Hand-over after a visit to a garden-centre chain

They want a wood pellet barbecue grill for families who like slow cooking but won't tend a fire. The owner fills it, sets a temperature and walks away. It is a mid-priced product, 20,000 a year.

**Cooking**
- At least 0.24 m² of cooking surface, 700 to 900 mm above the ground.
- It must carry a 12 kg bird.

**Fuel**
- Pellets 6 to 8 mm thick, about 0.65 kg a litre.
- One fill is at least 6 kg; full heat burns 1.5 kg an hour.
- Fire must never get back to the stored fuel.
- A spare 9 kg bag is kept on the grill; it can come off when the grill is moved.

**Power**
- 120 V, 60 Hz, earthed NEMA 5-15 outlet, often shared, so no more than 5 A.

**Patio**
- Footprint within 1,100 by 750 mm, lid open or shut; no more than 50 kg empty.
- One person moves it with the fuel full, lifting no more than 250 N with both hands.
- It stays upright on a 10 degree slope.
- It stands out in the rain.

**Lid**
- It opens with 50 N or less, and its handle can be held with a bare hand.
- Open, it stays up by itself in a 5 m/s breeze, and survives a 70 N push at the handle.

**Cleaning and setting up**
- Cooking surfaces and the collected fat come out without tools.
- The owner finishes the assembly at home with one screwdriver.

The maker is an ordinary metal-goods factory: laser and turret punching, presses, folding, tube and wire work, welding, machining, powder coating and final assembly. Its regular suppliers cover castings, plastics, enamelling, plating, sintered parts, glass, rubber, motors and electronics.

---

**What the brief asks of the structure**

1. **Loads.** The grill carries a 12 kg bird, a 9 kg bag and about 7 kg of pellets. The hard cases are lifting one end to roll it, a jammed feed, and someone leaning on the open lid. I size the lid for 80 N. With an estimated 43 kg, the empty grill itself tips at about 422 N × 0.29 m / 1.35 m = 91 N, so more strength would be wasted.

**Where the fuel goes**

2. **A lying barrel, with the hopper on its left end.** The barrel is 480 mm across and 635 long. A hopper behind it would need 234 mm plus a 24 mm air gap. With the lid handle in front, the depth would be 328 + 240 + 24 + 234 = 826 mm, over the 750 allowed. On the end, the whole grill is 952 by 655 mm.

3. **An auger, not a gravity chute.** A chute at 45 degrees from hopper to fire, 300 mm away, must start 300 mm above the pot, which is higher than the grates. It also couldn't meter. The auger lies level under the hopper. Its flight is 36 mm across with a 40 mm pitch, and sweeps 33 cm³ a turn. At 2 rpm that is 4 litres or 2.6 kg an hour, so 1.5 kg needs the flight 58% full. A 6 N m gear motor drives it through a cross pin.

4. **The hopper** holds 8.4 litres above its funnel and 2.8 in it: 11.2 × 0.65 = 7.3 kg. The funnel's sides slope at 46 degrees, but its end only at 35, to save height. A screen keeps hands out; a chute with a swinging stopper empties it.

**Fire at 5 amps**

5. **A 200 W cartridge igniter.** A 1,500 W hot-air lighter would draw 12.5 A. Igniter, 30 W motor, 12 W fan and 3 W supply make 245 W, about 2 A. The igniter's tip stands 20 mm inside the pot, in a sleeve that also leads air along it.

6. **The pot** is drawn from 1.5 mm stainless 304, since it runs at about 550 °C. It is 80 mm across and 90 deep, with eighteen 8 mm air holes. Pellets drop some 36 mm from the tube to its floor, and the fan blows forward through the duct: both work against burn-back.

**Heat up, fat down**

7. **One arched baffle does both jobs.** It is 1.5 mm steel, enamelled, 583 mm long. It spreads the flame, and gas rises through the gaps at its sides. Fat runs into its edge gutters, which fall 1.5 degrees to a trough, then through a spout into a hanging bucket. A flat tray with the same fall would keep the fat longer over the flame; the arch sheds it to the edges first. The grates' bars reach 232 mm from the middle and the gutters only 176, so fat from the outer 56 mm at front and back would drip into the barrel, where it can catch fire. A loose strip under each of these edges, 1 mm enamelled steel and 592 mm long, leads it down at 41 degrees into the gutter. Its weight falls about 187 mm from the middle, outside the gutter, so the baffle can't carry it. Its ends, folded down, stand instead on rests welded to the barrel's end walls, which reach from 180 to 204 mm. It leaves the gas about 38 mm, as much as the narrowest place between baffle and barrel.

8. **Grates.** Two, each 292 by 464 mm, lie loose between the ledges' 12 mm upstands with 4 mm of play at each end. A bird over ten 4.5 mm bars puts 11.8 N on each, spread over 250 mm of a 452 mm span: about 108 MPa. S235 yields at 235 cold, but at about 130 at 300 °C.

**A lid that stays up**

9. **Weight and a hook, not a spring.** A spring would sit in heat and grease. The lid is 1 mm steel, about 3.2 kg with its fittings, so its whole weight is only 31 N. It swings back 130 degrees, an estimated 14 past balance. There the toe of a curved stop catches in a seat under the barrel's top edge. An 80 N push gives 80 × 0.34 = 27 N m, and the toe, 60 mm from the hinge axis, takes about 460 N. Stop, rib and seat are therefore 3 mm S355.

10. **Handle.** The grip stands about 60 mm off the lid on stainless tube. Mica washers under its feet and a shield inside the lid cut the heat that reaches it.

**Standing and rolling**

11. **Two feet, two wheels.** Four castors would need brakes on a slope. The feet stand at the hopper end, where the weight is; lifting the hopper's handle puts the grill on its wheels. The legs are 40 by 30 by 1.5 mm tube, splayed 4.5 degrees.

12. **Axles** are 10 mm S355. Rolled with a full hopper and the bag left on, each wheel carries about 165 N, doubled for a kerb to 330. At the leg's face, 46.5 mm away, that is 156 MPa. An 8 mm axle would see 305, too near its 355 yield.

13. **Lifting path.** 220 N at the handle reaches the burner's mounting plate through four tapping screws at the hopper's ears. The moment is 220 × 0.29 = 64 N m over 155 mm of height, so each screw takes about 210 N in shear, or 50 MPa of bearing in the 1 mm wall. Six M6 screws carry it on into the barrel's end wall.

14. **Shelf.** It is 1 mm sheet with 24 mm edges. 100 N in the middle of its 480 mm span gives 12 N m and about 35 MPa.

**Rain**

15. The hopper cover's skirt laps all four walls. A flashing on the barrel and a gutter on the hopper roof the felt gasket's slot; its sides and bottom stay open so that it can dry. Air enters through slots in the hopper's base.

**Making, at 20,000 a year**

- Drawn in press tools: lid, end walls, pot, bucket. They need rounded corners, and holes pierced after forming.
- Blanked and folded, mostly 1 to 1.5 mm DC01: hopper, duct, trough, shelf, ledges, drip strips and their rests. One bend radius, relieved corners, holes clear of bends.
- Rolled: shell and baffle, each to one radius.
- Sawn tube and bar: legs, feed tube, axles, spout. Stock sizes only.
- Bent: handles, bail, auger flight.
- Resistance-welded wire, then enamel: grates.
- Moulded polypropylene: feet, wheel halves, caps. Even walls and draft.
- Pressed and sintered: auger bush.
- Bought: motor, fan, igniter, sensor, thermometer, power supply, cord, grommets, fasteners.

**Assembly**

1. Weld barrel, lid, legs, grates, burner duct and hopper parts; coat them.
2. Fit igniter, pot, auger, bush, motor and fan to the duct.
3. Slide the burner into the barrel over its gasket and bolt it. Add hopper, wiring, controller and base.
4. Fit sensor, trough and emblem. Hook the lid's stop under its seat and screw on the hinges.
5. The owner pushes in the feet, screws on legs and shelf, fits wheels and caps, and screws on the lid handle. That takes 22 cross-recessed M6 screws: 16 for legs, 4 for the shelf, 2 for the lid handle.
6. Lay in baffle, drip strips and grates; hang the bucket.

**Check against the brief**

The model below doesn't have the lid catch, the burn-back barrier, the hood over the barrel's slots or the reshaped ledge or strip called for here; they must be in it before release.

- Footprint: met, 952 by 655 mm; the open lid stays inside it.
- Empty mass: about 43 kg of the 50 allowed, an estimate to be weighed.
- Cooking surface: met, 0.27 m² at 790 mm.
- 12 kg bird: met by calculation up to 300 °C, on full-length bars; how hot they get is to be measured.
- 9 kg bag: met by calculation; it weighs 88 N, and 100 N gives 35 MPa against at least 140 for DC01.
- Fill: met, 7.3 kg. Whether the 35 degree end empties cleanly is to be tested.
- 1.5 kg an hour: to be tested, also with 8 mm pellets, which have 11 mm between auger shaft and tube.
- Set temperature held unattended: to be tested.
- Burn-back: to be tested, above all in a power cut, when the fan's draught is lost. The feed tube then still holds pellets all the way to the hopper, and the model has only the 36 mm drop to part them from the fire. A barrier that works without power must be added before release.
- Current: about 2 A by rated power, well under 5; motor current to be measured. The cord ends in an earthed NEMA 5-15 plug.
- Lid effort: met, under 31 N.
- Open lid in 5 m/s: to be tested; against a knock, missed. About 1.6 N m brings it back, or 5 N at the handle, so a knock will shut it, on a hand if one is there. The lid needs a catch that holds it open until the cook frees it, at the cost of a part and one more movement. Still to be worked out is how it drops in by itself at the end of the swing, clears the stop as the lid shuts, and is freed without touching hot metal.
- 70 N push: to the back, to be tested; estimated stress is 150 MPa against 355. To the front, missed: 70 × 0.34 = 24 N m shuts a lid that only 1.6 holds. The catch must take those 24 N m, which is 300 N if it grips the stop 80 mm from the hinge.
- Bare-hand grip: to be tested.
- Lift: about 220 N with a full hopper and the bag off, an estimate to be weighed; a two-handed job. A bag left on the middle of the shelf adds 88 × 0.24 / 0.86 = 25 N, which uses up most of the margin; nearer the hopper it can use up all of it, so it must come off.
- 10 degree slope: little margin. With a full hopper a rough sum puts tipping toward the hopper at about 12 degrees; to be worked out from weighed parts and tested. If it falls short, the feet must stand further out under the hopper.
- Rain: missed at the barrel's three slots, 105 by 20 mm, which face upward at the back with nothing over them. They need a hood; the rest is to be tested with spray.
- Tool-free cleaning: met for grates, drip strips, baffle and bucket. Fat from the bars' last 14 mm lands on the grates' ledges, and can run on under the strips' lips into the barrel. It must be wiped off both; left there it can catch fire. This stays open: ledge or strip must be reshaped so that this fat reaches the gutter too. Whether enough hot gas still gets past the drip strips is to be tested.
- One screwdriver: met.
- Price level: not costed.

design.py (build123d, millimetres) builds the pieces and their assembly, and ends with product, the parts list, where each made piece names the folder of its shop programs. Its other words: bodies: what moves as one, the first standing still; joins: how the copies of a body hold; joints: a tree, each at 0 in the pose drawn; holds_by: the pair that keeps a setting, or hand, or load; lifts_off: kept on by its weight, or free to be pulled out; loose: taken away before the rest moves; stops: copies that meet at the end of a range; cables: drawn only; order: each copy with the way it comes from, and how far; show: about six seconds of the product at work; slack: loose by nature, but captive; carries: the load of its use; yearly: how many are made in a year; spec: the ratings, loads, sizes and flows of such a product. Part 1 of 3:

FILE: design.py
"""Wood pellet barbecue grill, with its lid open."""
from itertools import pairwise
from math import atan2, cos, degrees, hypot, radians, sin, sqrt, tan

from build123d import *


# Sheet thicknesses
THIN, PANEL, WALL, STOUT, STRAP, PLATE = 0.8, 1, 1.2, 1.5, 2, 3
# Holes: pilot and clearance for tapping screws, clearance for M6, seats of clinch nuts and grommets
PILOT, CLEAR, CLOSE_M6, CLEAR_M6, SEAT_M4, SEAT_M6, LEAD_HOLE, LEAD_FLANGE, GROMMET_D = 3.2, 4.8, 6.5, 7, 5.4, 8.7, 8, 12, 20

# Barrel. Sizes are from its centre; angles run from its top toward the front
AXIS_Z, SHELL_R, HALF, RIM = 780, 239, 317.5, 20
BORE_R, INNER, SHELL_HALF = SHELL_R - WALL, HALF - WALL, HALF - 4.5
MOUTH_AT, MOUTH_TO, MOUTH_LIP, LEDGE, LEDGE_H = 11, 87, 10, 25, 12
DOUBLER_X, DOUBLER_TO, DOUBLER_R, TOE_R, TOE_ROOM, TOE_GAP = 160, -6.5, 222, 231.5, 14, 6.5
VENT_AT, VENT_PITCH, VENT_L, VENT_W = -42, 170, 105, 20
EMBLEM_D, EMBLEM_Z, EMBLEM_SPAN = 136, 163, 114
RACK_Z, RACK_Y0, RACK_Y1, RACK_X = 90, -20, 200, 285
TROUGH_X, TROUGH_Y, TROUGH_LOW, TROUGH_FALL, DRAIN_X = 246, 184, -175, 9, 274
SPOUT_D, SPOUT_BORE, SPOUT_L = 20, 18, 81
REST_Z, REST_W = -90, 60
BAFFLE_R, BAFFLE_ARC, BAFFLE_X0, BAFFLE_X1, BAFFLE_FALL = 230, 39, -308, 275, 1.5
GUTTER_W, GUTTER_H, NOTCH_W, NOTCH_DEEP, LUG_Y, LUG_H = 15, 10, 6, 5.5, 173, 12  # the trough's lugs stand in notches of the gutters' lips
FALL = tan(radians(BAFFLE_FALL))
TROUGH_TOP = REST_Z - (TROUGH_X + INNER) * FALL
PROBE_X, SHIELD_X, SHIELD_Z, SHIELD_Y = -305, -295, -22, 26
HOOK_X, HOOK_Z, HOOK_W = 240, -259, 20
BUCKET_R, BUCKET_BASE_R, BUCKET_H, BUCKET_T, EAR_DOWN, EAR_D = 70, 52, 130, 0.5, 14, 5
BAIL_D, BAIL_R, BAIL_LEG, BAIL_END, BAIL_BEND = 2.5, 80, 24, 24, 6

# Grates, seated on their ledges
BAR_D, ROD_D, BAR_PITCH, BARS, BAR_L, GRATE_W, GRATE_X = 4.5, 6, 19, 16, 464, 292, 148
ROD_Y, SPLIT_BARS, SHORT_L = (-226, -36, 36, 226), 2, 200
DRIP_X, DRIP_Y, DRIP_Z, DRIP_LIP = 295, 158, -45.4, 5.5  # the lip ends short of the grates' rods
DRIP_REST_Y, DRIP_REST_Z, DRIP_REST_L, DRIP_REST_W = 192, -40, 46, 24  # clear of the baffle's way out

# Lid, drawn shut about the barrel's centre
LID_R, LID_HALF, LID_FROM, LID_TO, LID_RIM, LID_RISE, LID_SLOPE = SHELL_R + WALL, 305, 1.5, 91, 25, 22, 26
GROOVE_X, BAND_X, BAND_STEP, BAND_SLOPE, LID_DRAW = 90, 190, 4, 26, 3
CROWN_R, LID_ARC = LID_R + LID_RISE, LID_TO - LID_FROM
HINGE_AT, LEAF_AT, BRACKET_AT, OPEN = -3, 3, -8.5, 120
LEAN = 10  # from where it stands, the open lid sinks back so much further onto its stop
PIN_D, PIN_L, CURL_R, LEAF_L, KNUCKLE_X, KNUCKLE_W, BRACKET_X, BRACKET_W = 6, 74, 3.2, 37, 219, 40, 181.5, 34
HINGE_R = (LID_R + PANEL + CURL_R + STRAP) / cos(radians(LEAF_AT - HINGE_AT))
STOP_X, STOP_R, STOP_W, STOP_FROM, STOP_TO, STOP_BOLTS = 284.5, 80, 22, 13.5, 26.5, (16.5, 23.5)
RIB_TO, RIB_H = 45, 25
HANDLE_AT, HANDLE_X, HANDLE_H, HANDLE_D, HANDLE_BEND, GRIP_D, GRIP_L, SPIGOT = 66, 140, 76, 28, 52, 32, 164, 30
GRIP_BORE, GRIP_SOCKET = 27, HANDLE_D + 0.5
PLUG_D, PLUG_L, BEZEL_D, FIBRE_T, GAUGE_AT = HANDLE_D - 2 * STOUT - 0.2, 12, 44, 1.5, 44
GUARD_L, GUARD_W, GUARD_LIP, SEAT_D, SEAT_H = 380, 64, 18, 30, 4
GUARD_GAP, STILT_D, STILT_BORE = 26, 10, 7

# Cart
LEG_X, LEG_AT, SPLAY, LEG_W, LEG_D, FOOT_LEG_L, WHEEL_LEG_L, SHELF_DOWN = 240, 126, 4.5, 40, 30, 598, 585, 470
PAD_W, PAD_ARC, PAD_SPAN, PAD_PITCH, PAD_CORNER = 92, 22, 66, 16, 8
SHELF_Z, SHELF_H, NUT_HEAD = 180, 24, 1.5
FOOT_L, FOOT_W, FOOT_SKIRT, FOOT_WALL, TENON_H = 120, 92, 13, 2.5, 28
BARB_Z, BARB_W, BARB_OUT, BARB_HOLE = 9, 4, 0.7, 8
KEY_X, KEY_W, KEY_H = -9, 4, 5.5  # the foot fits its leg one way round only
WHEEL_R, WHEEL_HALF, WHEEL_Y, WHEEL_WALL, HUB_H, SPOKES, TREADS = 82.5, 22, 301, 3.2, 16, 10, 60
AXLE_D, AXLE_L, AXLE_END, CLIP_AT, SPACER_D, SPACER_BORE, SPACER_L = 10, 100, 22, 17.5, 15, 11, 29
CAP_D, CAP_SEAT, CAP_H = 46, 10, 16
RING_R, BEAD_R, CATCH_R, CATCH_Z, CATCH_W, CATCHES = 20.4, 20.5, 21, 3.4, 5, 5
CATCH_PLACES = [Rot(0, 0, 360 * (k + 0.25) / CATCHES) * Pos(0, 0, CAP_SEAT + CATCH_Z) for k in range(CATCHES)]

# Hopper, from the barrel's centre
HOP_X0, HOP_X1, HOP_Y, HOP_Z0, HOP_Z1, STEP_Z, SKIRT = -576, -342, 128, -298, 153, 5, 15
GASKET_T, GASKET_GAP, COLLAR_D = 4, 3, 16  # squeezed by a quarter, down to its spacers
MOUNT_X = -HALF - GASKET_GAP
FLASH_Y, FLASH_Z, FLASH_H, FLASH_OUT, FLASH_DROP = 140, 23, 14, 12, 8
FUNNEL_Z, FUNNEL_Y, SCREEN_Z, CHUTE_X, CHUTE_Y, CHUTE_W = -8, 24, 135, -385, 66, 50
LIFT_Z, LIFT_Y, LIFT_OUT, LIFT_D, LIFT_BEND = -105, 88, 48, 10, 18
BUTT_Y, BUTT_L, BUTT_W, BUTT_K, COVER_OPEN = 75, 40, 12.5, 4.2, 92.8
BUTT_X, BUTT_Z = HOP_X1 + BUTT_K / 2, HOP_Z1 + PANEL - SKIRT - BUTT_K / 2 - 0.4

# Burner
DUCT_X0, DUCT_X1, DUCT_Y, DUCT_TOP, DUCT_LOW = -450, 84, 55, -115, -215
PORT_Y, PORT_TOP, PORT_LOW = DUCT_Y + 2, DUCT_TOP + 8, DUCT_LOW - 2
AUGER_Z, TUBE_D, TUBE_WALL, TUBE_X0, TUBE_X1 = -148, 42.4, 2, -468, -31
THROAT_X, THROAT_L, THROAT_W = -385, 72, 38
INLET_L, INLET_W, INLET_R, INLET_FLOOR = THROAT_L - 4, THROAT_W - 6, 6, 8
SHAFT_D, SHAFT_BORE, SHAFT_X0, SHAFT_X1, CROSS_PIN_X = 16, 10, -493, -42, -483
MOTOR_SHAFT_D, SOCKET_D, SOCKET_L = 10, 10.3, 22
FLIGHT_X, FLIGHT_W, FLIGHT_PITCH, FLIGHT_TURNS = -446, 10, 40, 10
FLIGHT_R = (SHAFT_D + FLIGHT_W) / 2 + 0.15
BUSH_D, BUSH_BORE, BUSH_L, BUSH_FLANGE, BUSH_SCREW_X = TUBE_D - 2 * TUBE_WALL - 0.3, SHAFT_D + 0.5, 16, 3, -460
POT_R, POT_LOW, POT_SHIFT, POT_DRAW, FEED_HOLE = 40, -205, 27, 4.5, 44
FLANGE_L, FLANGE_W = 2 * DUCT_Y + POT_SHIFT, 2 * DUCT_Y - 4
IGNITER_Z, IGNITER_D, IGNITER_L, IGNITER_TIP = -186, 10, 100, -18  # its tip stands 20 into the pot
SLEEVE_D, SLEEVE_BORE, SLEEVE_X, SLEEVE_L = 22, 17, -100, 63  # the bore passes the igniter's plug, and blows air along the igniter into the pot
SLEEVE_SCREW_X, SLEEVE_SCREW_L, SADDLE_X, SADDLE_W = -93, 50, -70, 34
MOTOR_X, GEARBOX, GEARBOX_T, MOTOR_DROP, MOTOR_PITCH = -500, 70, 24, 10, 58
FAN_X, FAN_W, FAN_T, FAN_PITCH = -392, 92, 25, 82.5

# Controller, from the middle of its face
FACE_X, FACE_Z, FACE_W, FACE_H, FACE_PITCH = -503, -190, 72, 137, 120
DISPLAY_Y, DISPLAY_W, DISPLAY_H, DIAL_Y, TICKS, DIAL_SWEEP = 32, 42, 20, -12, 11, 300
DIGITS_W, DIGITS_H, DIGITS_T, RISER_H = 40.2, 12.8, 7, 6.5  # the riser brings the digits up to the window
TICK_R0, TICK_R1, TICK_ANGLES = 18, 24, [90 + DIAL_SWEEP * (k / (TICKS - 1) - 0.5) for k in range(TICKS)]
BOARD_W, BOARD_H, BOARD_T, STANDOFF_L = 60, 105, 1.6, 16
BOARD_HOLES = [(x, y) for x in (-25.5, 25.5) for y in (-48, 48)]
SUPPLY_AT, POWER_PITCH, SIGNAL_PITCH = (-15.5, -16), 7.92, 2.5  # the power module's live pin, and pitches of the plugs
TERMINALS = {"mains": [(4.5 + k * POWER_PITCH, -47) for k in (0, 1)],
             **{load: [(x, -22.5 - k * POWER_PITCH) for k in (0, 1)] for load, x in (("fan", 1.5), ("auger", 12.5), ("igniter", 23.5))},
             "sensor": [(k * SIGNAL_PITCH, 47) for k in (0, 1)], "dial": [(k * SIGNAL_PITCH, 13) for k in (-1, 0, 1)]}

X, Y, Z = Vector(1, 0, 0), Vector(0, 1, 0), Vector(0, 0, 1)
SIDES = (-1, 1)
LOW, HIGH = (Align.CENTER, Align.CENTER, Align.MIN), (Align.CENTER, Align.CENTER, Align.MAX)


def radial(angle, r, x=0):
    """A place on the barrel, with z pointing outward."""
    return Rot(angle, 0, 0) * Pos(x, 0, r)


def facing(way, *point):
    return Plane(point, z_dir=way).location


def polar(r, angle):
    return Vector(r * cos(radians(angle)), r * sin(radians(angle)))


def at(frame, places):
    return [frame * p for p in places]


def behind(places, depth):
    """The far side of the same holes."""
    return [p * Pos(0, 0, -depth) * Rot(180, 0, 0) for p in places]


# Frames
BARREL = Pos(0, 0, AXIS_Z)
LEFT_END, RIGHT_END = (Pos(s * HALF, 0, 0) * Rot(0, -s * 90, 0) for s in SIDES)
HINGE = radial(HINGE_AT, HINGE_R).position
LID, LID_STOPPED = (BARREL * Pos(HINGE) * Rot(-angle, 0, 0) * Pos(-HINGE) for angle in (OPEN, OPEN + LEAN))
DOME = Rot((LID_FROM + LID_TO) / 2, 0, 0)
HANDLE = radial(HANDLE_AT, CROWN_R + PANEL + THIN + FIBRE_T)
GUARD = radial(HANDLE_AT, CROWN_R - 0.05 - GUARD_GAP)
FRONT_LEG = BARREL * Pos(radial(LEG_AT, SHELL_R + PLATE).position) * Rot(-SPLAY, 0, 0)
FOOT_LEGS, WHEEL_LEGS = ([Pos(s * LEG_X, 0, 0) * Rot(0, 0, turn) * FRONT_LEG for turn in (0, 180)] for s in SIDES)
ANKLE = (FRONT_LEG * Pos(0, 0, -FOOT_LEG_L)).position
SOLE = Rot(SPLAY, 0, 0) * Pos(0, 0, -ANKLE.Z)
WHEELS = [facing(s * Y, LEG_X, s * WHEEL_Y, WHEEL_R) for s in SIDES]
AXLE_HOLE = FRONT_LEG.inverse() * facing(-Y, 0, -WHEEL_Y, WHEEL_R)
FACE = Pos(FACE_X, -HOP_Y, FACE_Z) * Rot(90, 0, 0)
DIAL = FACE * Pos(0, DIAL_Y, 0)
BOARD = FACE * Pos(0, 0, PANEL - STANDOFF_L - BOARD_T)
FUNNEL_SLOPE = degrees(atan2(FUNNEL_Z - DUCT_TOP, HOP_Y - PANEL - FUNNEL_Y))
CHUTE = Pos(CHUTE_X, CHUTE_Y, DUCT_TOP + (CHUTE_Y - FUNNEL_Y) * tan(radians(FUNNEL_SLOPE))) * Rot(FUNNEL_SLOPE, 0, 0)
CHUTE_L = (HOP_Y - PANEL - CHUTE_Y) / sin(radians(FUNNEL_SLOPE))
OUTLET_Z = (CHUTE * Pos(0, 0, -CHUTE_L)).position.Z
STOPPER = Pos(CHUTE_X, HOP_Y, OUTLET_Z + 50) * Rot(-90, 0, 0)
BAIL_Z = HOOK_Z + BAIL_D / 2 - sqrt(BAIL_R**2 - (HOOK_W / 2) ** 2) - BAIL_LEG
CORD = facing(Y, -525, HOP_Y, -255)
EARTH_STUDS = [Plane((-490, HOP_Y, -270), Z, -Y).location, Plane((MOUNT_X, 80, -270), Z, -X).location]
EARTH_LUGS = [EARTH_STUDS[0] * Pos(0, 0, PANEL), EARTH_STUDS[0] * Pos(0, 0, PANEL + 4.9) * Rot(0, 0, -90), EARTH_STUDS[1] * Pos(0, 0, STOUT)]
PLUG = Pos(-185, 345, 13) * Rot(0, -90, 0)

# Fastenings: each place is the face that a screw's head bears on
PADS = [radial(s * LEG_AT, 0, x) for x in (-LEG_X, LEG_X) for s in (1, -1)]
PAD_SCREWS = [radial(a * PAD_PITCH / 2, SHELL_R + PLATE, s * PAD_SPAN / 2) for a in SIDES for s in SIDES]
LEG_SCREWS = [pad * p for pad in PADS for p in PAD_SCREWS]
SHELF_NUT = facing(Y, 0, LEG_D / 2, -SHELF_DOWN)
BARB_SEAT = facing(Y, 0, LEG_D / 2, BARB_Z + BARB_HOLE / 2 - 1 - FOOT_LEG_L)
KEY_SEAT = facing(Y, KEY_X, LEG_D / 2, 3 - FOOT_LEG_L)
SHELF_SCREWS = [leg * SHELF_NUT * Pos(0, 0, NUT_HEAD + PANEL) for leg in FOOT_LEGS + WHEEL_LEGS]
BRACKETS = [radial(BRACKET_AT, SHELL_R, s * BRACKET_X) for s in SIDES]
BRACKET_SCREWS = [Pos(s * 9, 0, STRAP) for s in SIDES]
HINGE_SCREWS = [b * p for b in BRACKETS for p in BRACKET_SCREWS]
STOP_SCREWS = [radial(a, LID_R - 13, STOP_X + PLATE) * Rot(0, 90, 0) for a in STOP_BOLTS]
HANDLE_FEET = [Pos(s * HANDLE_X, 0, 0) for s in SIDES]
HANDLE_SCREWS = behind(at(GUARD, HANDLE_FEET), PANEL + 2 * 1.6)
GAUGE = radial(GAUGE_AT, CROWN_R + PANEL)
HANDLE_HOLES = at(radial(HANDLE_AT, CROWN_R + PANEL), HANDLE_FEET)
LID_HOLES = [(at(DOME.inverse(), places), d) for places, d in ((HANDLE_HOLES, CLEAR_M6), ([GAUGE], 10.5))]
EMBLEM_SCREWS = [Pos(0, s * EMBLEM_SPAN / 2, THIN) for s in SIDES]
EMBLEM = Pos(HALF, 0, EMBLEM_Z) * Rot(0, 90, 0)
TROUGH_SCREWS = [facing(X, HALF, y, -135) for y in (-155, 0, 155)]
WALL_SCREWS = [facing(X, -INNER, s * 100, z) for s in SIDES for z in (-195, -24)]
REST_SCREWS = [facing(X, -INNER, s * 100, REST_Z + 10) for s in SIDES]
MOUNT_HOLES, MOUNT_SCREWS = WALL_SCREWS + REST_SCREWS, WALL_SCREWS + at(Pos(WALL, 0, 0), REST_SCREWS)
SHIELD_SCREWS = [facing(X, PANEL + THIN - INNER, s * 18, SHIELD_Z + 13) for s in SIDES]  # they end short of the mounting plate
SENSOR_SCREWS = [Pos(PROBE_X, s * 11, SHIELD_Z + 1) for s in SIDES]
SENSOR_LEAD = facing(X, -HALF, 0, SHIELD_Z - 22)
LEFT_HOLES = [(MOUNT_HOLES, CLEAR_M6), (SHIELD_SCREWS, SEAT_M4), ([SENSOR_LEAD], LEAD_HOLE)]
RIGHT_HOLES = [(at(EMBLEM, EMBLEM_SCREWS), PILOT), (TROUGH_SCREWS, CLEAR)]
POT_SCREWS = [Pos(x, s * 42, DUCT_TOP + STOUT) for x in (-45, 45 + POT_SHIFT) for s in SIDES]
AIR_HOLES = [Rot(0, 0, 45 * (k - (count - 1) / 2)) * facing(X, POT_R, 0, z) for z, count in ((-190, 7), (-170, 6), (-150, 5)) for k in range(count)]
POT_HOLES = [(POT_SCREWS, CLEAR), (AIR_HOLES, 8), ([facing(X, 2 - POT_R, 0, IGNITER_Z)], SLEEVE_D + 1)]
FAN_SCREWS = [facing(-Z, FAN_X + a * FAN_PITCH / 2, b * FAN_PITCH / 2, DUCT_LOW - FAN_T) for a in SIDES for b in SIDES]
MOTOR_SCREWS = [facing(-X, MOTOR_X - GEARBOX_T, a * MOTOR_PITCH / 2, AUGER_Z - MOTOR_DROP + b * MOTOR_PITCH / 2) for a in SIDES for b in SIDES]
BUSH_SCREW, BUSH_TAP = Pos(BUSH_SCREW_X, 0, TUBE_D / 2), facing(X, BUSH_D / 2, 0, BUSH_SCREW_X - TUBE_X0)
IGNITER = facing(-X, IGNITER_TIP, (SLEEVE_BORE - IGNITER_D) / 2, IGNITER_Z)
IGNITER_SCREW = facing(-Y, SLEEVE_SCREW_X, SLEEVE_BORE / 2 - IGNITER_D - SLEEVE_SCREW_L, IGNITER_Z)
IGNITER_LEAD = facing(-Y, MOUNT_X - 20, -DUCT_Y, DUCT_LOW + 32)  # the leads leave the duct before they reach the fan
EAR_SCREWS = [facing(s * Y, MOUNT_X - 12, s * HOP_Y, z) for s in SIDES for z in (-45, -200)]
FUNNEL_SCREWS = [facing(s * Y, x, s * HOP_Y, FUNNEL_Z + 11) for s in SIDES for x in (HOP_X0 + 10, HOP_X1 - 13)]
FEED_SCREWS = [facing(s * Y, HOP_X1 - 13, s * HOP_Y, SCREEN_Z - 25) for s in SIDES]
SCREEN_SCREWS = [facing(way, x, s * 30, SCREEN_Z - 12) for way, x in ((-X, HOP_X0), (X, HOP_X1)) for s in SIDES]
LIFT_SCREWS = [facing(X, HOP_X0 + PANEL + PLATE, s * LIFT_Y, LIFT_Z) for s in SIDES]
BASE_SCREWS = [facing(-Z, x, s * (HOP_Y - 11), HOP_Z0 - PANEL) for x in (HOP_X0 + 20, HOP_X1 - 15) for s in SIDES]
FACE_SCREWS = [Pos(0, s * FACE_PITCH / 2, PANEL) for s in SIDES]
BOARD_SCREWS = [facing(-Z, x, y, 0) for x, y in BOARD_HOLES]


def folded(t, *points, r=None):
    """Section of a sheet that lies to the left of the line through the points; r is the inside radius of its bends."""
    near, r = [Vector(p) for p in points], r or t
    left = [Z.cross(b - a).normalized() for a, b in pairwise(near)]
    far = [p + (m + n) * t / (1 + m.dot(n)) for p, m, n in zip(near, left[:1] + left, left + left[-1:])]
    turns_left = [m.cross(n).Z > 0 for m, n in pairwise(left)]
    with BuildSketch() as section:
        with BuildLine():
            FilletPolyline(near, radius=[r + t * k for k in turns_left])
            FilletPolyline(far, radius=[r + t * (not k) for k in turns_left])
            Line(near[0], far[0])
            Line(near[-1], far[-1])
        make_face()
    return section.sketch


def arch(r, t, start, sweep):
    """Section of a rolled sheet about the origin; r is its inside."""
    with BuildSketch() as section:
        with BuildLine():
            inner, outer = CenterArc((0, 0), r, start, sweep), CenterArc((0, 0), r + t, start, sweep)
            Line(inner @ 0, outer @ 0)
            Line(inner @ 1, outer @ 1)
        make_face()
    return section.sketch


def along(way, section, start, end, mode=Mode.ADD):
    """Extrudes a section along X (drawn in y, z), Y (in x, z) or Z (in x, y)."""
    plane = Plane.YZ if way == X else Plane.XZ if way == Y else Plane.XY
    extrude(Pos(way * start) * (plane * section), end - start, dir=way, mode=mode)


def block(x0, x1, y0, y1, z0, z1, mode=Mode.ADD):
    with Locations(((x0 + x1) / 2, (y0 + y1) / 2, (z0 + z1) / 2)):
        Box(abs(x1 - x0), abs(y1 - y0), abs(z1 - z0), mode=mode)


def pierce(places, d, reach=6):
    with Locations(*places):
        Cylinder(d / 2, 2 * reach, mode=Mode.SUBTRACT)


def window(places, length, width, r, reach=6):
    with BuildSketch(*[Plane(p) for p in places]) as outline:
        RectangleRounded(length, width, r) if 2 * r < width else SlotOverall(length, width)
    extrude(outline.sketch, reach, both=True, mode=Mode.SUBTRACT)

def pan(length, width, sides, ends, t, splay=0):
    """A tray on z = 0, its long sides and its ends folded up to these heights."""
    x, y, relief, lean = length / 2, width / 2, 2.5 * t, sides * tan(radians(splay))
    with BuildPart() as tray:
        along(X, folded(t, (-y - lean, sides), (-y, 0), (y, 0), (y + lean, sides)), relief - x, x - relief)
        along(Y, folded(t, (-x, ends), (-x, 0), (x, 0), (x, ends)), relief - y, y - relief)
        for s in SIDES:
            block(s * x, s * (x - t), 0.5 - y, y - 0.5, 3 * t, ends)
    return tray.part


def tube(d, bore, length):
    with BuildPart() as part:
        Cylinder(d / 2, length, align=LOW)
        if bore:
            Hole(bore / 2)
    return part.part


def turned(*profile):
    with BuildPart() as part:
        with BuildSketch(Plane.XZ):
            Polygon(*profile, align=None)
        revolve(axis=Axis.Z)
    return part.part


# ---------------------------------------------------------------- Barrel
def toe_notch(r):
    """The way of the lid stop's toe through the mouth's top edge, up to this radius."""
    window([radial(MOUTH_AT, r - TOE_ROOM, STOP_X + PLATE / 2) * Rot(90, 0, 90)], 2 * TOE_ROOM, TOE_ROOM, 1.5)

def make_shell():
    top, front = 90 + MOUTH_AT, 90 + MOUTH_TO
    with BuildPart() as shell:
        with BuildSketch(mode=Mode.PRIVATE) as section:
            add(arch(BORE_R, WALL, front, top - 1 + 360 - front))
            edge = polar(SHELL_R / cos(radians(1)), top)
            add(folded(WALL, polar(SHELL_R, top - 1), edge, edge - polar(MOUTH_LIP, top)))
        along(X, section.sketch, -SHELL_HALF, SHELL_HALF)
        pierce(LEG_SCREWS, SEAT_M6)
        pierce(HINGE_SCREWS, SEAT_M4)
        window([radial(VENT_AT, SHELL_R, k * VENT_PITCH) for k in (-1, 0, 1)], VENT_L, VENT_W, VENT_W)
        pierce([radial(180, SHELL_R, DRAIN_X)], SPOUT_D + 3)
        toe_notch(TOE_R + 1)  # the toe bears on the seat, not on the lip
    return shell.part


def make_stop_seat():
    """It doubles the shell under the right hinge; its flange lies behind the mouth's lip, and a notch in it takes the lid stop."""
    top, flat = 90 + MOUTH_AT, 2.5
    start = polar(BORE_R, top - flat)
    edge = start + polar((BORE_R * sin(radians(flat)) - WALL) / cos(radians(flat)), top - flat + 90)
    with BuildPart() as seat:
        with BuildSketch(mode=Mode.PRIVATE) as section:
            add(arch(BORE_R - PLATE, PLATE, 90 + DOUBLER_TO, MOUTH_AT - flat - DOUBLER_TO))
            add(folded(PLATE, start, edge, polar(DOUBLER_R, top) - polar(WALL, top + 90)))
        along(X, section.sketch, DOUBLER_X, INNER - 0.6)
        toe_notch(TOE_R)
    return seat.part


def wall_section(*rim):
    return folded(WALL, (0, 0), (SHELL_R + WALL, 0), *rim, r=3)


def end_wall():
    with BuildPart() as wall:
        revolve(Plane.XZ * wall_section((SHELL_R + WALL, RIM)), Axis.Z)
    return wall.part


def make_left_wall():
    with BuildPart() as wall:
        add(LEFT_END * end_wall())
        window([Pos(-HALF, 0, (PORT_TOP + PORT_LOW) / 2) * Rot(0, 90, 0)], PORT_TOP - PORT_LOW, 2 * PORT_Y, 3)
        for places, d in LEFT_HOLES:
            pierce(places, d)
    return wall.part


def make_right_wall():
    with BuildPart() as wall:
        add(RIGHT_END * end_wall())
        for places, d in RIGHT_HOLES:
            pierce(places, d)
    return wall.part


def make_emblem():
    with BuildPart() as emblem:
        Cylinder(EMBLEM_D / 2, THIN, align=LOW)
        pierce(EMBLEM_SCREWS, CLEAR)
    return emblem.part


def make_rear_ledge():
    """The front ledge is the same piece, turned round; the grates lie between their upstands."""
    y = sqrt(BORE_R**2 - LEDGE_H**2)
    with BuildPart() as ledge:
        along(X, folded(WALL, (y - LEDGE, -WALL), (y, -WALL), (y, LEDGE_H)), -SHELL_HALF, SHELL_HALF)
    return ledge.part


def make_rack_bracket():
    """Its back lies on x = 0, the seat for a warming rack on z = 0."""
    step, lip, half = INNER - RACK_X - 10, INNER - RACK_X + 9, (RACK_Y1 - RACK_Y0) / 2
    with BuildPart() as bracket:
        along(Y, folded(PANEL, (0, 30), (0, 17), (step, 17), (step, -PANEL), (lip, -PANEL), (lip, 5.5)), -half, half)
        window([Pos(step / 2, k * (half - 22), 17) for k in (-1, 0, 1)], 9, 3, 3, reach=2)
    return bracket.part


def make_baffle_rest():
    """It also stiffens the wall that carries the hopper."""
    with BuildPart() as rest:
        along(Y, folded(WALL, (0, 20), (0, -WALL), (REST_W, -WALL - REST_W * FALL)), -180, 180)
        pierce(at(Pos(INNER, 0, -REST_Z), REST_SCREWS), CLEAR_M6)
    return rest.part


def make_baffle():
    """Its gutters lie on z = 0."""
    spring = polar(BAFFLE_R, 90 - BAFFLE_ARC)
    knee = spring + polar(8, -BAFFLE_ARC)
    lip = knee + Vector(GUTTER_W + GUTTER_H, GUTTER_H)
    with BuildPart() as baffle:
        with BuildSketch() as section:
            add(arch(BAFFLE_R, STOUT, 90 - BAFFLE_ARC, 2 * BAFFLE_ARC))
            add(folded(STOUT, spring, knee, knee + X * GUTTER_W, lip))
            mirror(about=Plane.YZ)
        along(X, Pos(0, -knee.Y) * section.sketch, BAFFLE_X0, BAFFLE_X1)
        block(BAFFLE_X0, SHIELD_X + 1, -SHIELD_Y - 1, SHIELD_Y + 1, 0, BAFFLE_R, Mode.SUBTRACT)  # locates on the sensor shield
        window([Pos(TROUGH_X + PANEL / 2, s * lip.X, GUTTER_H) * Rot(s * 45, 0, 0) for s in SIDES], NOTCH_W, 2 * NOTCH_DEEP, 1, reach=3)
    return baffle.part


def make_drip_strip():
    """Its ends, folded down, stand on the drip rests; turned round, it fits the front."""
    edge, tooth = sqrt(BORE_R**2 - LEDGE_H**2) - LEDGE, DRIP_REST_Y + DRIP_REST_W / 2 + 0.5
    low, top, end = Vector(DRIP_Y, DRIP_Z), Vector(edge - 1.5, 0.5), Vector(edge + DRIP_LIP, 0.5)
    slope, x, half = top - low, DRIP_X + 2 * PANEL, DRIP_X - 1.5 * PANEL
    with BuildPart() as ends:
        along(Y, folded(PANEL, (-DRIP_X, -40), (-DRIP_X, 0), (DRIP_X, 0), (DRIP_X, -40)), -54, -20)
    with BuildPart() as strip:
        add(Pos(0, top.X, top.Y) * Rot(degrees(atan2(slope.Y, slope.X)), 0, 0) * ends.part)
        block(-x, x, 0, tooth, -100, DRIP_REST_Z, Mode.SUBTRACT)
        block(-x, x, 0, edge, -100, DRIP_REST_Z - 4, Mode.SUBTRACT)  # leaves a tooth that keeps it on its rest
        block(-x, x, tooth + 4.5, 2 * edge, -100, 0, Mode.SUBTRACT)
        along(X, folded(PANEL, low, top, end), -half, half)  # the ends' bends lie clear of this edge
    return strip.part


def make_drip_rest():
    """Its back lies on x = 0, its top on z = 0."""
    with BuildPart() as rest:
        along(Y, folded(STOUT, (DRIP_REST_L, 0), (0, 0), (0, -16)), -DRIP_REST_W / 2, DRIP_REST_W / 2)
    return rest.part


def make_trough():
    """Both halves of its floor fold from the back wall, and fall to the drain between them."""
    with BuildPart() as channel:  # the seam between the halves is welded tight, but drawn as a slit
        along(Y, folded(PANEL, (TROUGH_X, 90), (TROUGH_X, 0), (INNER, 0), (INNER, 90)), 0.5, TROUGH_Y + 15)
        pierce([Pos(DRAIN_X, 0, 0)], SPOUT_D + 0.4)
    with BuildPart() as trough:
        add(Pos(0, 0, TROUGH_LOW) * Rot(TROUGH_FALL, 0, 0) * channel.part)
        block(TROUGH_X, INNER, 0.25, TROUGH_Y, TROUGH_LOW, TROUGH_TOP - 4, Mode.INTERSECT)
        block(INNER - PANEL, INNER, 0, 1, TROUGH_LOW + 4, TROUGH_TOP - 4)
        seat = [(TROUGH_X, TROUGH_TOP - 4), (TROUGH_X, TROUGH_TOP - PANEL), (TROUGH_X - 14, TROUGH_TOP - PANEL + 14 * FALL)]
        along(Y, folded(PANEL, *seat[::-1]), 0.25, LUG_Y - 3)  # carries the baffle
        block(TROUGH_X, TROUGH_X + PANEL, LUG_Y, TROUGH_Y, TROUGH_TOP - 4, TROUGH_TOP + LUG_H)
        mirror(about=Plane.XZ)
        pierce(TROUGH_SCREWS, PILOT)
    return trough.part


def make_spout():
    """It leads the trough's drain out through the shell, over the bucket."""
    return tube(SPOUT_D, SPOUT_BORE, SPOUT_L)


def make_sensor_shield():
    with BuildPart() as shield:
        z = SHIELD_Z - PANEL
        along(Y, folded(PANEL, (-INNER, z + 22), (-INNER, z), (SHIELD_X - PANEL, z), (SHIELD_X - PANEL, z - 28)), -SHIELD_Y, SHIELD_Y)
        pierce(SHIELD_SCREWS, CLEAR)
        pierce(SENSOR_SCREWS, 2.2)
        pierce([Pos(PROBE_X, 0, z)], 5)
    return shield.part


def make_hook():
    with BuildPart() as hook:
        z = HOOK_Z - STRAP
        along(Y, folded(STRAP, (-32, -SHELL_R - STRAP), (-10, -SHELL_R - STRAP), (-10, z), (10, z), (10, z + 11)), -HOOK_W / 2, HOOK_W / 2)
    return hook.part


def bucket_section(rim):
    """From the middle of the bottom to this radius, with two stiffening steps."""
    flare = (BUCKET_R - BUCKET_BASE_R - 4) / BUCKET_H
    wall = [(BUCKET_BASE_R + flare * z + out, z) for z, out in ((0, 0), (72, 0), (76, 2), (88, 2), (92, 4), (BUCKET_H, 4))]
    return folded(BUCKET_T, (0, 0), *wall, (rim, BUCKET_H), r=2.5)


def make_bucket():
    with BuildPart() as bucket:
        revolve(Plane.XZ * bucket_section(BUCKET_R + 5), Axis.Z)
        pierce([facing(Y, 0, 0, BUCKET_H - EAR_DOWN)], EAR_D, reach=2 * BUCKET_R)
    return bucket.part


def bent(d, bore, radii, *points):
    with BuildPart() as part:
        with BuildLine() as path:
            FilletPolyline(*points, radius=radii)
        with BuildSketch(Plane(points[0], z_dir=Vector(points[1]) - Vector(points[0]))):
            Circle(d / 2)
            if bore:
                Circle(bore / 2, mode=Mode.SUBTRACT)
        sweep(path=path.line)
    return part.part


def make_bail():
    with BuildPart() as bail:
        with BuildLine(Plane.YZ) as path:
            for s in SIDES:
                FilletPolyline((s * (BAIL_R - BAIL_END), 0), (s * BAIL_R, 0), (s * BAIL_R, BAIL_LEG), radius=BAIL_BEND)
            CenterArc((0, BAIL_LEG), BAIL_R, 0, 180)
        with BuildSketch(Plane.XZ.offset(BAIL_R - BAIL_END)):
            Circle(BAIL_D / 2)
        sweep(path=path.line)
    return bail.part


def wire(d, length):
    """A straight wire along y."""
    with BuildPart() as part:
        Cylinder(d / 2, length, rotation=(90, 0, 0))
    return part.part


def make_grate_bar():
    return wire(BAR_D, BAR_L)


def make_short_bar():
    return wire(BAR_D, SHORT_L)


def make_grate_rod():
    return wire(ROD_D, GRATE_W)


# ---------------------------------------------------------------- Lid
def lid_panel(x0, x1, rise, rim, run, t):
    """A raised panel of the lid: its sides slope at 45 degrees, its ends over this run."""
    sunk = 0.3 * LID_RISE
    angle = 90 - LID_ARC / 2 + degrees(rim / LID_R)
    foot, top = polar(LID_R, angle), polar(CROWN_R, angle + degrees(run / CROWN_R))
    end = [foot + (top - foot) * k for k in (-0.5, 1.5)]
    with BuildPart() as panel:
        with BuildSketch():
            Polygon((x0 - sunk, LID_R - sunk), (x1 + sunk, LID_R - sunk), (x1 - rise, LID_R + rise), (x0 + rise, LID_R + rise), align=None)
            offset(amount=t, kind=Kind.INTERSECTION)
        revolve(axis=Axis.X)
        with BuildSketch(Plane.YZ):
            Polygon((0, 0), *end, (0, 1.5 * CROWN_R), *[(-p.X, p.Y) for p in end[::-1]], align=None)
            offset(amount=t, kind=Kind.INTERSECTION)
        extrude(amount=LID_HALF, both=True, mode=Mode.INTERSECT)
    return panel.part


def lid_body(t):
    """All that lies under the lid's inside (t = 0) or outside: two panels and the longer band between them."""
    edge = LID_HALF - LID_RIM
    with BuildPart() as body:
        Cylinder(LID_R + t, 2 * LID_HALF + 20, rotation=(0, 90, 0))
        add(lid_panel(-edge, GROOVE_X + 12, LID_RISE, LID_RIM, LID_SLOPE, t))
        add(lid_panel(0, edge, LID_RISE - BAND_STEP, LID_RIM, LID_SLOPE, t))
        add(lid_panel(GROOVE_X - 12, BAND_X + LID_RISE, LID_RISE, LID_RIM - 7, BAND_SLOPE, t))
        fillet(body.edges().filter_by(lambda e: abs(e.center().X) < LID_HALF and e.length < 2 * LID_HALF), LID_DRAW)
    return body.part


def make_lid():
    with BuildPart() as lid:
        add(lid_body(PANEL))
        add(lid_body(0), mode=Mode.SUBTRACT)
        with BuildSketch():
            RectangleRounded(2 * LID_HALF, 2 * LID_R * sin(radians(LID_ARC / 2)), 5)
        extrude(amount=2 * LID_R, mode=Mode.INTERSECT)
        for places, d in LID_HOLES:
            pierce(places, d)
    return lid.part


def make_knuckle():
    """Curled about the x axis; the leaf points to the front."""
    with BuildPart() as knuckle:
        with BuildSketch() as section:
            add(arch(CURL_R, STRAP, -90, 280))
            with Locations((0, -CURL_R)):
                Rectangle(LEAF_L, STRAP, align=Align.MAX)
        along(X, section.sketch, -KNUCKLE_W / 2, KNUCKLE_W / 2)
    return knuckle.part


def make_hinge_gusset():
    """It ties the right knuckle, which bears against the stop's pull, to the slope of the lid's panel."""
    rim = 90 + LID_FROM + degrees(LID_RIM / LID_R)
    foot = polar(LID_R, rim)
    slope = polar(CROWN_R, rim + degrees(LID_SLOPE / CROWN_R)) - foot
    out, up = slope.normalized().cross(Z), polar(1, 90 + LEAF_AT)
    on_leaf = [Vector(HINGE.Y, HINGE.Z) + polar(run, 180 + LEAF_AT) - up * CURL_R for run in (7, LEAF_L)]
    on_slope = [foot + slope * k + out * PANEL for k in (0.25, 0.72)]
    with BuildPart() as gusset:
        with BuildSketch(Plane.YZ) as outline:
            Polygon(on_leaf[0] + up * 8, on_slope[1] + out * 8, *on_slope[::-1], *on_leaf[::-1], align=None)
            fillet(outline.vertices(), 1.5)
        extrude(amount=PLATE)
    return gusset.part


def make_hinge_bracket():
    lip = PIN_D / 2 - HINGE_R * sin(radians(HINGE_AT - BRACKET_AT))
    drop = SHELL_R - sqrt(SHELL_R**2 - (lip + 0.8) ** 2)
    with BuildPart() as bracket:  # a crease brings its foot down on the shell under the pin
        along(X, folded(STRAP, (lip, 14), (lip, -drop), (-8, 0), (10, 0)), -BRACKET_W / 2, BRACKET_W / 2)
        pierce(BRACKET_SCREWS, CLEAR)
    return bracket.part


def make_hinge_pin():
    return wire(PIN_D, PIN_L)


def make_stop_rib():
    """It stands on edge inside the lid, at the foot of the raised panel."""
    with BuildPart() as rib:
        with BuildSketch(Plane.YZ.offset(STOP_X)):
            with BuildLine():
                seam = CenterArc((0, 0), LID_R, 90 + STOP_FROM, RIB_TO - STOP_FROM)
                FilletPolyline(seam @ 1, polar(LID_R - 7, 90 + RIB_TO), *[polar(LID_R - RIB_H, 90 + a) for a in (STOP_TO, STOP_FROM)], seam @ 0, radius=4)
            make_face()
        extrude(amount=PLATE, dir=-X)
        pierce(STOP_SCREWS, CLOSE_M6, reach=8)
    return rib.part


def make_lid_stop():
    """An arc about the hinge, screwed and welded to the rib; its toe lies flat under the stop seat when the lid is right back."""
    seat = LID_STOPPED.inverse() * BARREL * radial(MOUTH_AT, TOE_R)
    hinge, *toe = (Vector(p.Y, p.Z) for p in (HINGE, *[(seat * Pos(0, y, z)).position for y, z in ((-15, 0), (6, 0), (6, -8))]))
    heel = degrees(atan2((toe[-1] - hinge).Y, (toe[-1] - hinge).X)) % 360
    with BuildPart() as stop:
        with BuildSketch(Plane.YZ.offset(STOP_X)) as outline:
            with Locations(hinge):
                add(arch(STOP_R - STOP_W / 2, STOP_W, 180, heel - 180))
            Polygon(*toe[::-1], hinge + polar(STOP_R, heel), align=None)
            add(arch(BORE_R - TOE_GAP, STOP_W, 0, 90), mode=Mode.SUBTRACT)  # room under the shell when the lid is shut
            add(arch(LID_R - RIB_H, RIB_H, 90 + STOP_BOLTS[0], STOP_TO - STOP_BOLTS[0]))
            Circle(LID_R - 3, mode=Mode.INTERSECT)  # clear of the rib's weld
            fillet(outline.vertices(), 1.5)
        extrude(amount=PLATE, dir=X)
        pierce(STOP_SCREWS, CLOSE_M6)
    return stop.part


def guard_strip():
    x, z = GUARD_L / 2, -SEAT_H - PANEL
    with BuildPart() as strip:
        along(Y, folded(PANEL, (-x, z + GUARD_LIP), (-x, z), (x, z), (x, z + GUARD_LIP)), -GUARD_W / 2, GUARD_W / 2)
    return strip.part


def make_heat_shield():
    """The tops of its two dished seats lie on z = 0."""
    with BuildPart() as guard:
        add(guard_strip())
        for z, mode in ((-SEAT_H, Mode.ADD), (-SEAT_H - PANEL, Mode.SUBTRACT)):
            with Locations(*at(Pos(0, 0, z), HANDLE_FEET)):
                Cone(SEAT_D / 2 + SEAT_H, SEAT_D / 2, SEAT_H, align=LOW, mode=mode)
        pierce(HANDLE_FEET, CLEAR_M6)
        pierce([Pos(0, 0, -SEAT_H)], PILOT)  # for the die's pilot
    return guard.part


def make_shield_spacer():
    return tube(STILT_D, STILT_BORE, GUARD_GAP)


def bezel_section(rim):
    return folded(THIN, (0, 0), (BEZEL_D / 2 - 6, 0), (BEZEL_D / 2 - 2.5, 3.5), (rim, 3.5), r=2)


def make_bezel():
    with BuildPart() as bezel:
        revolve(Plane.XZ * bezel_section(BEZEL_D / 2), Axis.Z)
        Hole(CLEAR_M6 / 2)
    return bezel.part


def make_handle_elbow():
    return bent(HANDLE_D, HANDLE_D - 2 * STOUT, HANDLE_BEND, (0, 0, 0), (0, 0, HANDLE_H), (HANDLE_X - GRIP_L / 2 + SPIGOT, 0, HANDLE_H))


def make_handle_grip():
    """The elbows slip into its sockets; their floors set the feet's pitch."""
    with BuildPart() as grip:
        add(tube(GRIP_D, GRIP_BORE, GRIP_L))
        pierce([Pos(0, 0, z) for z in (0, GRIP_L)], GRIP_SOCKET, reach=SPIGOT)
    return grip.part


def make_handle_plug():
    with BuildPart() as plug:
        Cylinder(PLUG_D / 2, PLUG_L, align=LOW)
        chamfer(plug.edges().sort_by(Axis.Z)[-1], 1)
        Hole(3)  # M6
    return plug.part


# ---------------------------------------------------------------- Cart
def make_leg_plate():
    with BuildPart() as plate:
        along(X, arch(SHELL_R, PLATE, 90 - PAD_ARC / 2, PAD_ARC), -PAD_W / 2, PAD_W / 2)
        fillet(plate.edges().filter_by(lambda e: abs(e.length - PLATE) < 0.01), PAD_CORNER)
        pierce(PAD_SCREWS, CLEAR_M6)
    return plate.part


def leg(length):
    """It hangs down from the middle of its mitred top."""
    with BuildPart() as part:
        with BuildSketch(Plane.XY.offset(-length)):
            RectangleRounded(LEG_W, LEG_D, 2 * STOUT)
            RectangleRounded(LEG_W - 2 * STOUT, LEG_D - 2 * STOUT, STOUT, mode=Mode.SUBTRACT)
        extrude(amount=length + LEG_W)
        split(bisect_by=Plane(Rot(LEG_AT + SPLAY, 0, 0)))
        pierce([SHELF_NUT], 9)
    return part.part


def make_foot_leg():
    with BuildPart() as part:
        add(leg(FOOT_LEG_L))
        pierce([BARB_SEAT, KEY_SEAT], BARB_HOLE)  # the notch for the foot's key is drilled
    return part.part

def make_wheel_leg():
    with BuildPart() as part:
        add(leg(WHEEL_LEG_L))
        pierce([AXLE_HOLE], AXLE_D + 0.1, reach=AXLE_L)
    return part.part


def make_shelf():
    screw = SHELF_SCREWS[0] * Pos(0, 0, -PANEL)
    half = -screw.position.Y - (SHELF_Z - screw.position.Z) * tan(radians(SPLAY))
    with BuildPart() as shelf:
        add(Rot(180, 0, 0) * pan(2 * LEG_X + LEG_W, 2 * half, SHELF_H, SHELF_H, PANEL, SPLAY))
        pierce(at(Pos(0, 0, -SHELF_Z), SHELF_SCREWS), CLEAR_M6)
    return shelf.part


def foot_body(wall):
    """The foot's outside, or with a wall its hollow; z runs up the leg from its end."""
    with BuildPart() as body:
        for place, length, width in ((SOLE, FOOT_L, FOOT_W), (SOLE * Pos(0, 0, FOOT_SKIRT - wall / 2), FOOT_L - 3, FOOT_W - 3),
                                     (Pos(0, 0, -wall), LEG_W + 3 - wall, LEG_D + 3 - wall)):
            with BuildSketch(Plane(place)):
                RectangleRounded(length - 2 * wall, width - 2 * wall, 4.5 - wall)
        loft(ruled=True)
        with BuildSketch(Plane.XY.offset(-wall)):
            RectangleRounded(LEG_W - 2 * STOUT - 0.6 - 2 * wall, LEG_D - 2 * STOUT - 0.6 - 2 * wall, 3.5 - wall)
        extrude(amount=TENON_H, taper=0.7)
    return body.part


def barb_window():
    """The way of the core that forms the underside of the foot's barb."""
    with BuildPart() as core:
        with BuildSketch(Plane((0, LEG_D / 2 - 3.2, BARB_Z))):
            Rectangle(BARB_W + 0.4, 5.2)
        extrude(amount=-BARB_Z - 2 * FOOT_WALL, taper=-1)
    return core.part

def make_foot():
    with BuildPart() as ribs:
        with BuildSketch(Plane.XY.offset(-2)) as grid:
            with GridLocations(56, 0, 2, 1):
                Rectangle(2.2, 2 * FOOT_W)
            with GridLocations(0, 46, 1, 2):
                Rectangle(2 * FOOT_L, 2.2)
        extrude(amount=-ANKLE.Z - 8, taper=0.6)
        add(foot_body(1), mode=Mode.INTERSECT)
    with BuildPart() as foot:
        add(foot_body(0))
        add(foot_body(FOOT_WALL), mode=Mode.SUBTRACT)
        add(ribs.part)
        bore = LEG_D / 2 - STOUT
        with BuildSketch(Plane.YZ):  # the barb
            Polygon((bore - 1, BARB_Z), (bore + BARB_OUT, BARB_Z), (bore + BARB_OUT, BARB_Z + 1), (bore - 1, BARB_Z + 6), align=None)
        extrude(amount=BARB_W / 2, both=True)
        add(barb_window(), mode=Mode.SUBTRACT)
        with BuildSketch(Plane((KEY_X, bore - 0.5, 0))):  # the key
            Rectangle(KEY_W, 2 * STOUT + 1)
        extrude(amount=KEY_H, taper=2)
        for s in SIDES:  # ribs that centre it in the leg
            for x in (-9, 9):
                block(x - 1, x + 1, s * (LEG_D / 2 - 3), s * (LEG_D / 2 - STOUT + 0.04), 0, TENON_H - 8)
            block(s * (LEG_W / 2 - 3), s * (LEG_W / 2 - STOUT + 0.04), -1, 1, 0, TENON_H - 8)
    return foot.part


def make_axle():
    """Along z, from the wheel's middle plane."""
    with BuildPart() as axle:
        with Locations((0, 0, AXLE_END)):
            Cylinder(AXLE_D / 2, AXLE_L, align=HIGH)
        chamfer(axle.edges().filter_by(GeomType.CIRCLE), 0.3)
        pierce([facing(X, 0, 0, CLIP_AT)], 2)
    return axle.part


def make_spacer():
    return tube(SPACER_D, SPACER_BORE, SPACER_L)


def catch_windows():
    """The ways of the cores that form the undersides of the wheel's catches."""
    with BuildPart() as cores:
        with BuildSketch(*[Plane(p * Pos(RING_R + 0.8, 0)) for p in CATCH_PLACES]):
            Rectangle(2.4, CATCH_W + 0.4)
        extrude(amount=-CAP_SEAT - CATCH_Z - 1, taper=-0.6)
    return cores.part


def make_wheel_half():
    """Two are welded back to back on z = 0."""
    t, top = WHEEL_WALL, CAP_SEAT + CATCH_Z + 2
    with BuildPart() as half:
        with BuildSketch(Plane.XZ):
            add(folded(t, (WHEEL_R - 1, -1), (WHEEL_R - 1.5, 15), (WHEEL_R - 7, WHEEL_HALF), (63, WHEEL_HALF), (61, 18.5), (55, 18.5), (53, t), (7, t), r=1))
            Polygon((WHEEL_R - 2, 0), (WHEEL_R, 0), (WHEEL_R - 0.15, 6), (WHEEL_R - 0.6, 6), (WHEEL_R - 0.75, 13), (WHEEL_R - 2, 15), align=None)  # tread
            Polygon((AXLE_D / 2 + 0.2, 0), (8.7, 0), (8.3, HUB_H), (AXLE_D / 2 + 0.35, HUB_H), align=None)  # hub
            Polygon((RING_R - 2.4, 0), (RING_R + 0.2, 0), (RING_R - 0.1, top), (RING_R - 2, top), align=None)  # centres the cap
            split(bisect_by=Plane.XZ, keep=Keep.BOTTOM)
        revolve(axis=Axis.Z)
        with BuildSketch():
            with PolarLocations(31, SPOKES):
                Rectangle(47, 2.4)
        extrude(amount=CAP_SEAT, taper=1)
        with BuildSketch(Plane.XY.offset(WHEEL_HALF)):
            with PolarLocations(WHEEL_R + 1, TREADS):
                Rectangle(6.6, 3.2)
        extrude(amount=8 - WHEEL_HALF, taper=1.5, mode=Mode.SUBTRACT)
        with BuildSketch(*[Plane(p * Rot(90, 0, 0)) for p in CATCH_PLACES]):  # catches for the cap's bead
            Polygon((RING_R - 1, 0), (CATCH_R - 0.1, 0), (CATCH_R - 0.1, 0.6), (RING_R - 1, 2), align=None)
        extrude(amount=CATCH_W / 2, both=True)
        add(catch_windows(), mode=Mode.SUBTRACT)
    return half.part


def make_wheel_cap():
    r = CAP_D / 2
    with BuildPart() as cap:
        with BuildSketch(Plane.XZ) as section:
            bead = (CATCH_R + 0.1, CATCH_Z), (BEAD_R, 2.6), (BEAD_R, 1.5), (CATCH_R + 0.1, 0)
            Polygon((r, 0), (r - 0.5, CAP_H - 1), (0, CAP_H), (0, CAP_H - 2), (r - 2.4, CAP_H - 3), *bead, align=None)
            for corner, radius in (((r - 0.5, CAP_H - 1), 3.5), ((r - 2.4, CAP_H - 3), 1.5)):
                fillet(section.vertices().sort_by_distance(corner)[0], radius)
        revolve(axis=Axis.Z)
    return cap.part


# ---------------------------------------------------------------- Burner
def make_duct():
    with BuildPart() as duct:
        along(X, folded(WALL, (DUCT_Y, DUCT_LOW), (DUCT_Y, DUCT_TOP), (-DUCT_Y, DUCT_TOP), (-DUCT_Y, DUCT_LOW)), DUCT_X0, DUCT_X1)
        mouth = 2 * (POT_R + POT_DRAW)
        window([Pos(POT_SHIFT / 2, 0, DUCT_TOP)], mouth + POT_SHIFT, mouth, mouth)
        window([Pos(THROAT_X, 0, DUCT_TOP)], THROAT_L + 0.6, THROAT_W + 0.6, 0.8)
        pierce(POT_SCREWS, PILOT)
        pierce([IGNITER_SCREW], 10)  # the screw's head lies in it
        pierce([IGNITER_LEAD], GROMMET_D)
    return duct.part


def make_duct_floor():
    with BuildPart() as floor:
        add(Pos((DUCT_X0 + DUCT_X1) / 2, 0, DUCT_LOW) * pan(DUCT_X1 - DUCT_X0, 2 * (DUCT_Y - WALL), 16, DUCT_TOP - DUCT_LOW - WALL - 0.5, WALL))
        pierce([facing(X, DUCT_X0, 0, AUGER_Z)], TUBE_D + 0.4)
        pierce([Pos(FAN_X, 0, DUCT_LOW)], FAN_W - 4)
        pierce(behind(FAN_SCREWS, FAN_T), SEAT_M4, reach=2)
    return floor.part


def make_feed_tube():
    """Along x, on the auger's axis."""
    with BuildPart() as feed:
        add(facing(X, TUBE_X0, 0, 0) * tube(TUBE_D, TUBE_D - 2 * TUBE_WALL, TUBE_X1 - TUBE_X0))
        window([Pos(THROAT_X, 0, TUBE_D / 2)], INLET_L, INLET_W, INLET_R, reach=TUBE_D / 2 - INLET_FLOOR)
        pierce([BUSH_SCREW], CLEAR)
    return feed.part


def make_throat():
    """Two make the passage from the funnel to the feed tube."""
    x, y = THROAT_L / 2, THROAT_W / 2
    with BuildPart() as throat:
        along(Z, folded(WALL, (WALL + 0.2 - x, -y), (x, -y), (x, y)), sqrt((TUBE_D / 2) ** 2 - (y - 2 * WALL - 1) ** 2), DUCT_TOP - AUGER_Z)
        pierce([facing(X, x, 0, 0)], TUBE_D)
        block(WALL + 0.2 - x, x - 2 * WALL - 0.5, -y, WALL - y, sqrt((TUBE_D / 2) ** 2 - (y - WALL) ** 2), TUBE_D / 2)  # down to the tube
    return throat.part


def make_mounting_plate():
    low = HOP_Z0 + PANEL + 0.5
    with BuildPart() as plate:
        add(Pos(MOUNT_X, 0, (STEP_Z + low) / 2) * Rot(0, -90, 0) * pan(STEP_Z - low, 2 * (HOP_Y - PANEL), 20, 20, STOUT))
        window([Pos(MOUNT_X, 0, (DUCT_TOP + DUCT_LOW) / 2 + 0.4) * Rot(0, 90, 0)], DUCT_TOP - DUCT_LOW + 0.8, 2 * DUCT_Y + 0.8, 0.4)  # the duct stands on its sill
        pierce(MOUNT_HOLES, SEAT_M6, reach=8)
        pierce(EARTH_STUDS[1:], 4)
        pierce([SENSOR_LEAD], LEAD_HOLE, reach=8)
        pierce(EAR_SCREWS, PILOT)
    return plate.part


def make_gasket():
    """Drawn at its free thickness, into the two faces that squeeze it."""
    with BuildPart() as gasket:
        with BuildSketch(Plane.YZ.offset(MOUNT_X - (GASKET_T - GASKET_GAP) / 2)):
            with Locations((0, -111)):
                RectangleRounded(232, 226, 40)
            with Locations((0, (DUCT_TOP + DUCT_LOW) / 2)):
                RectangleRounded(2 * DUCT_Y + 1, DUCT_TOP - DUCT_LOW + 1, 1, mode=Mode.SUBTRACT)
        extrude(amount=GASKET_T)
        pierce(MOUNT_HOLES, COLLAR_D - 0.5, reach=8)  # it grips the spacers
        pierce([SENSOR_LEAD], LEAD_FLANGE, reach=8)  # it closes round the sensor's grommet
        pierce(SHIELD_SCREWS, LEAD_HOLE, reach=8)  # and round the shield's nuts
    return gasket.part


def make_gasket_spacer():
    return tube(COLLAR_D, CLOSE_M6, GASKET_GAP)


def make_motor_bracket():
    y, z = DUCT_Y + STRAP, AUGER_Z - MOTOR_DROP
    with BuildPart() as bracket:
        along(Z, folded(STRAP, (DUCT_X0 + 20, y), (MOTOR_X, y), (MOTOR_X, -y), (DUCT_X0 + 20, -y)), z - 38, z + 40)
        pierce([facing(X, MOTOR_X, 0, AUGER_Z)], TUBE_D + 4)
        pierce(behind(MOTOR_SCREWS, GEARBOX_T), SEAT_M4)
    return bracket.part


def pot_section(reach):
    return folded(STOUT, (0, POT_LOW), (POT_R, POT_LOW), (POT_R, DUCT_TOP), (reach, DUCT_TOP), r=POT_DRAW)


def make_burner_pot():
    with BuildPart() as pot:
        revolve(Plane.XZ * pot_section(FLANGE_L), Axis.Z)
        with BuildSketch(Plane((POT_SHIFT / 2, 0, 0))):
            RectangleRounded(FLANGE_L, FLANGE_W, 8)
        extrude(amount=POT_LOW, mode=Mode.INTERSECT)
        for places, d in POT_HOLES:
            pierce(places, d)
        pierce([facing(X, -POT_R, 0, AUGER_Z)], FEED_HOLE, reach=10)
    return pot.part
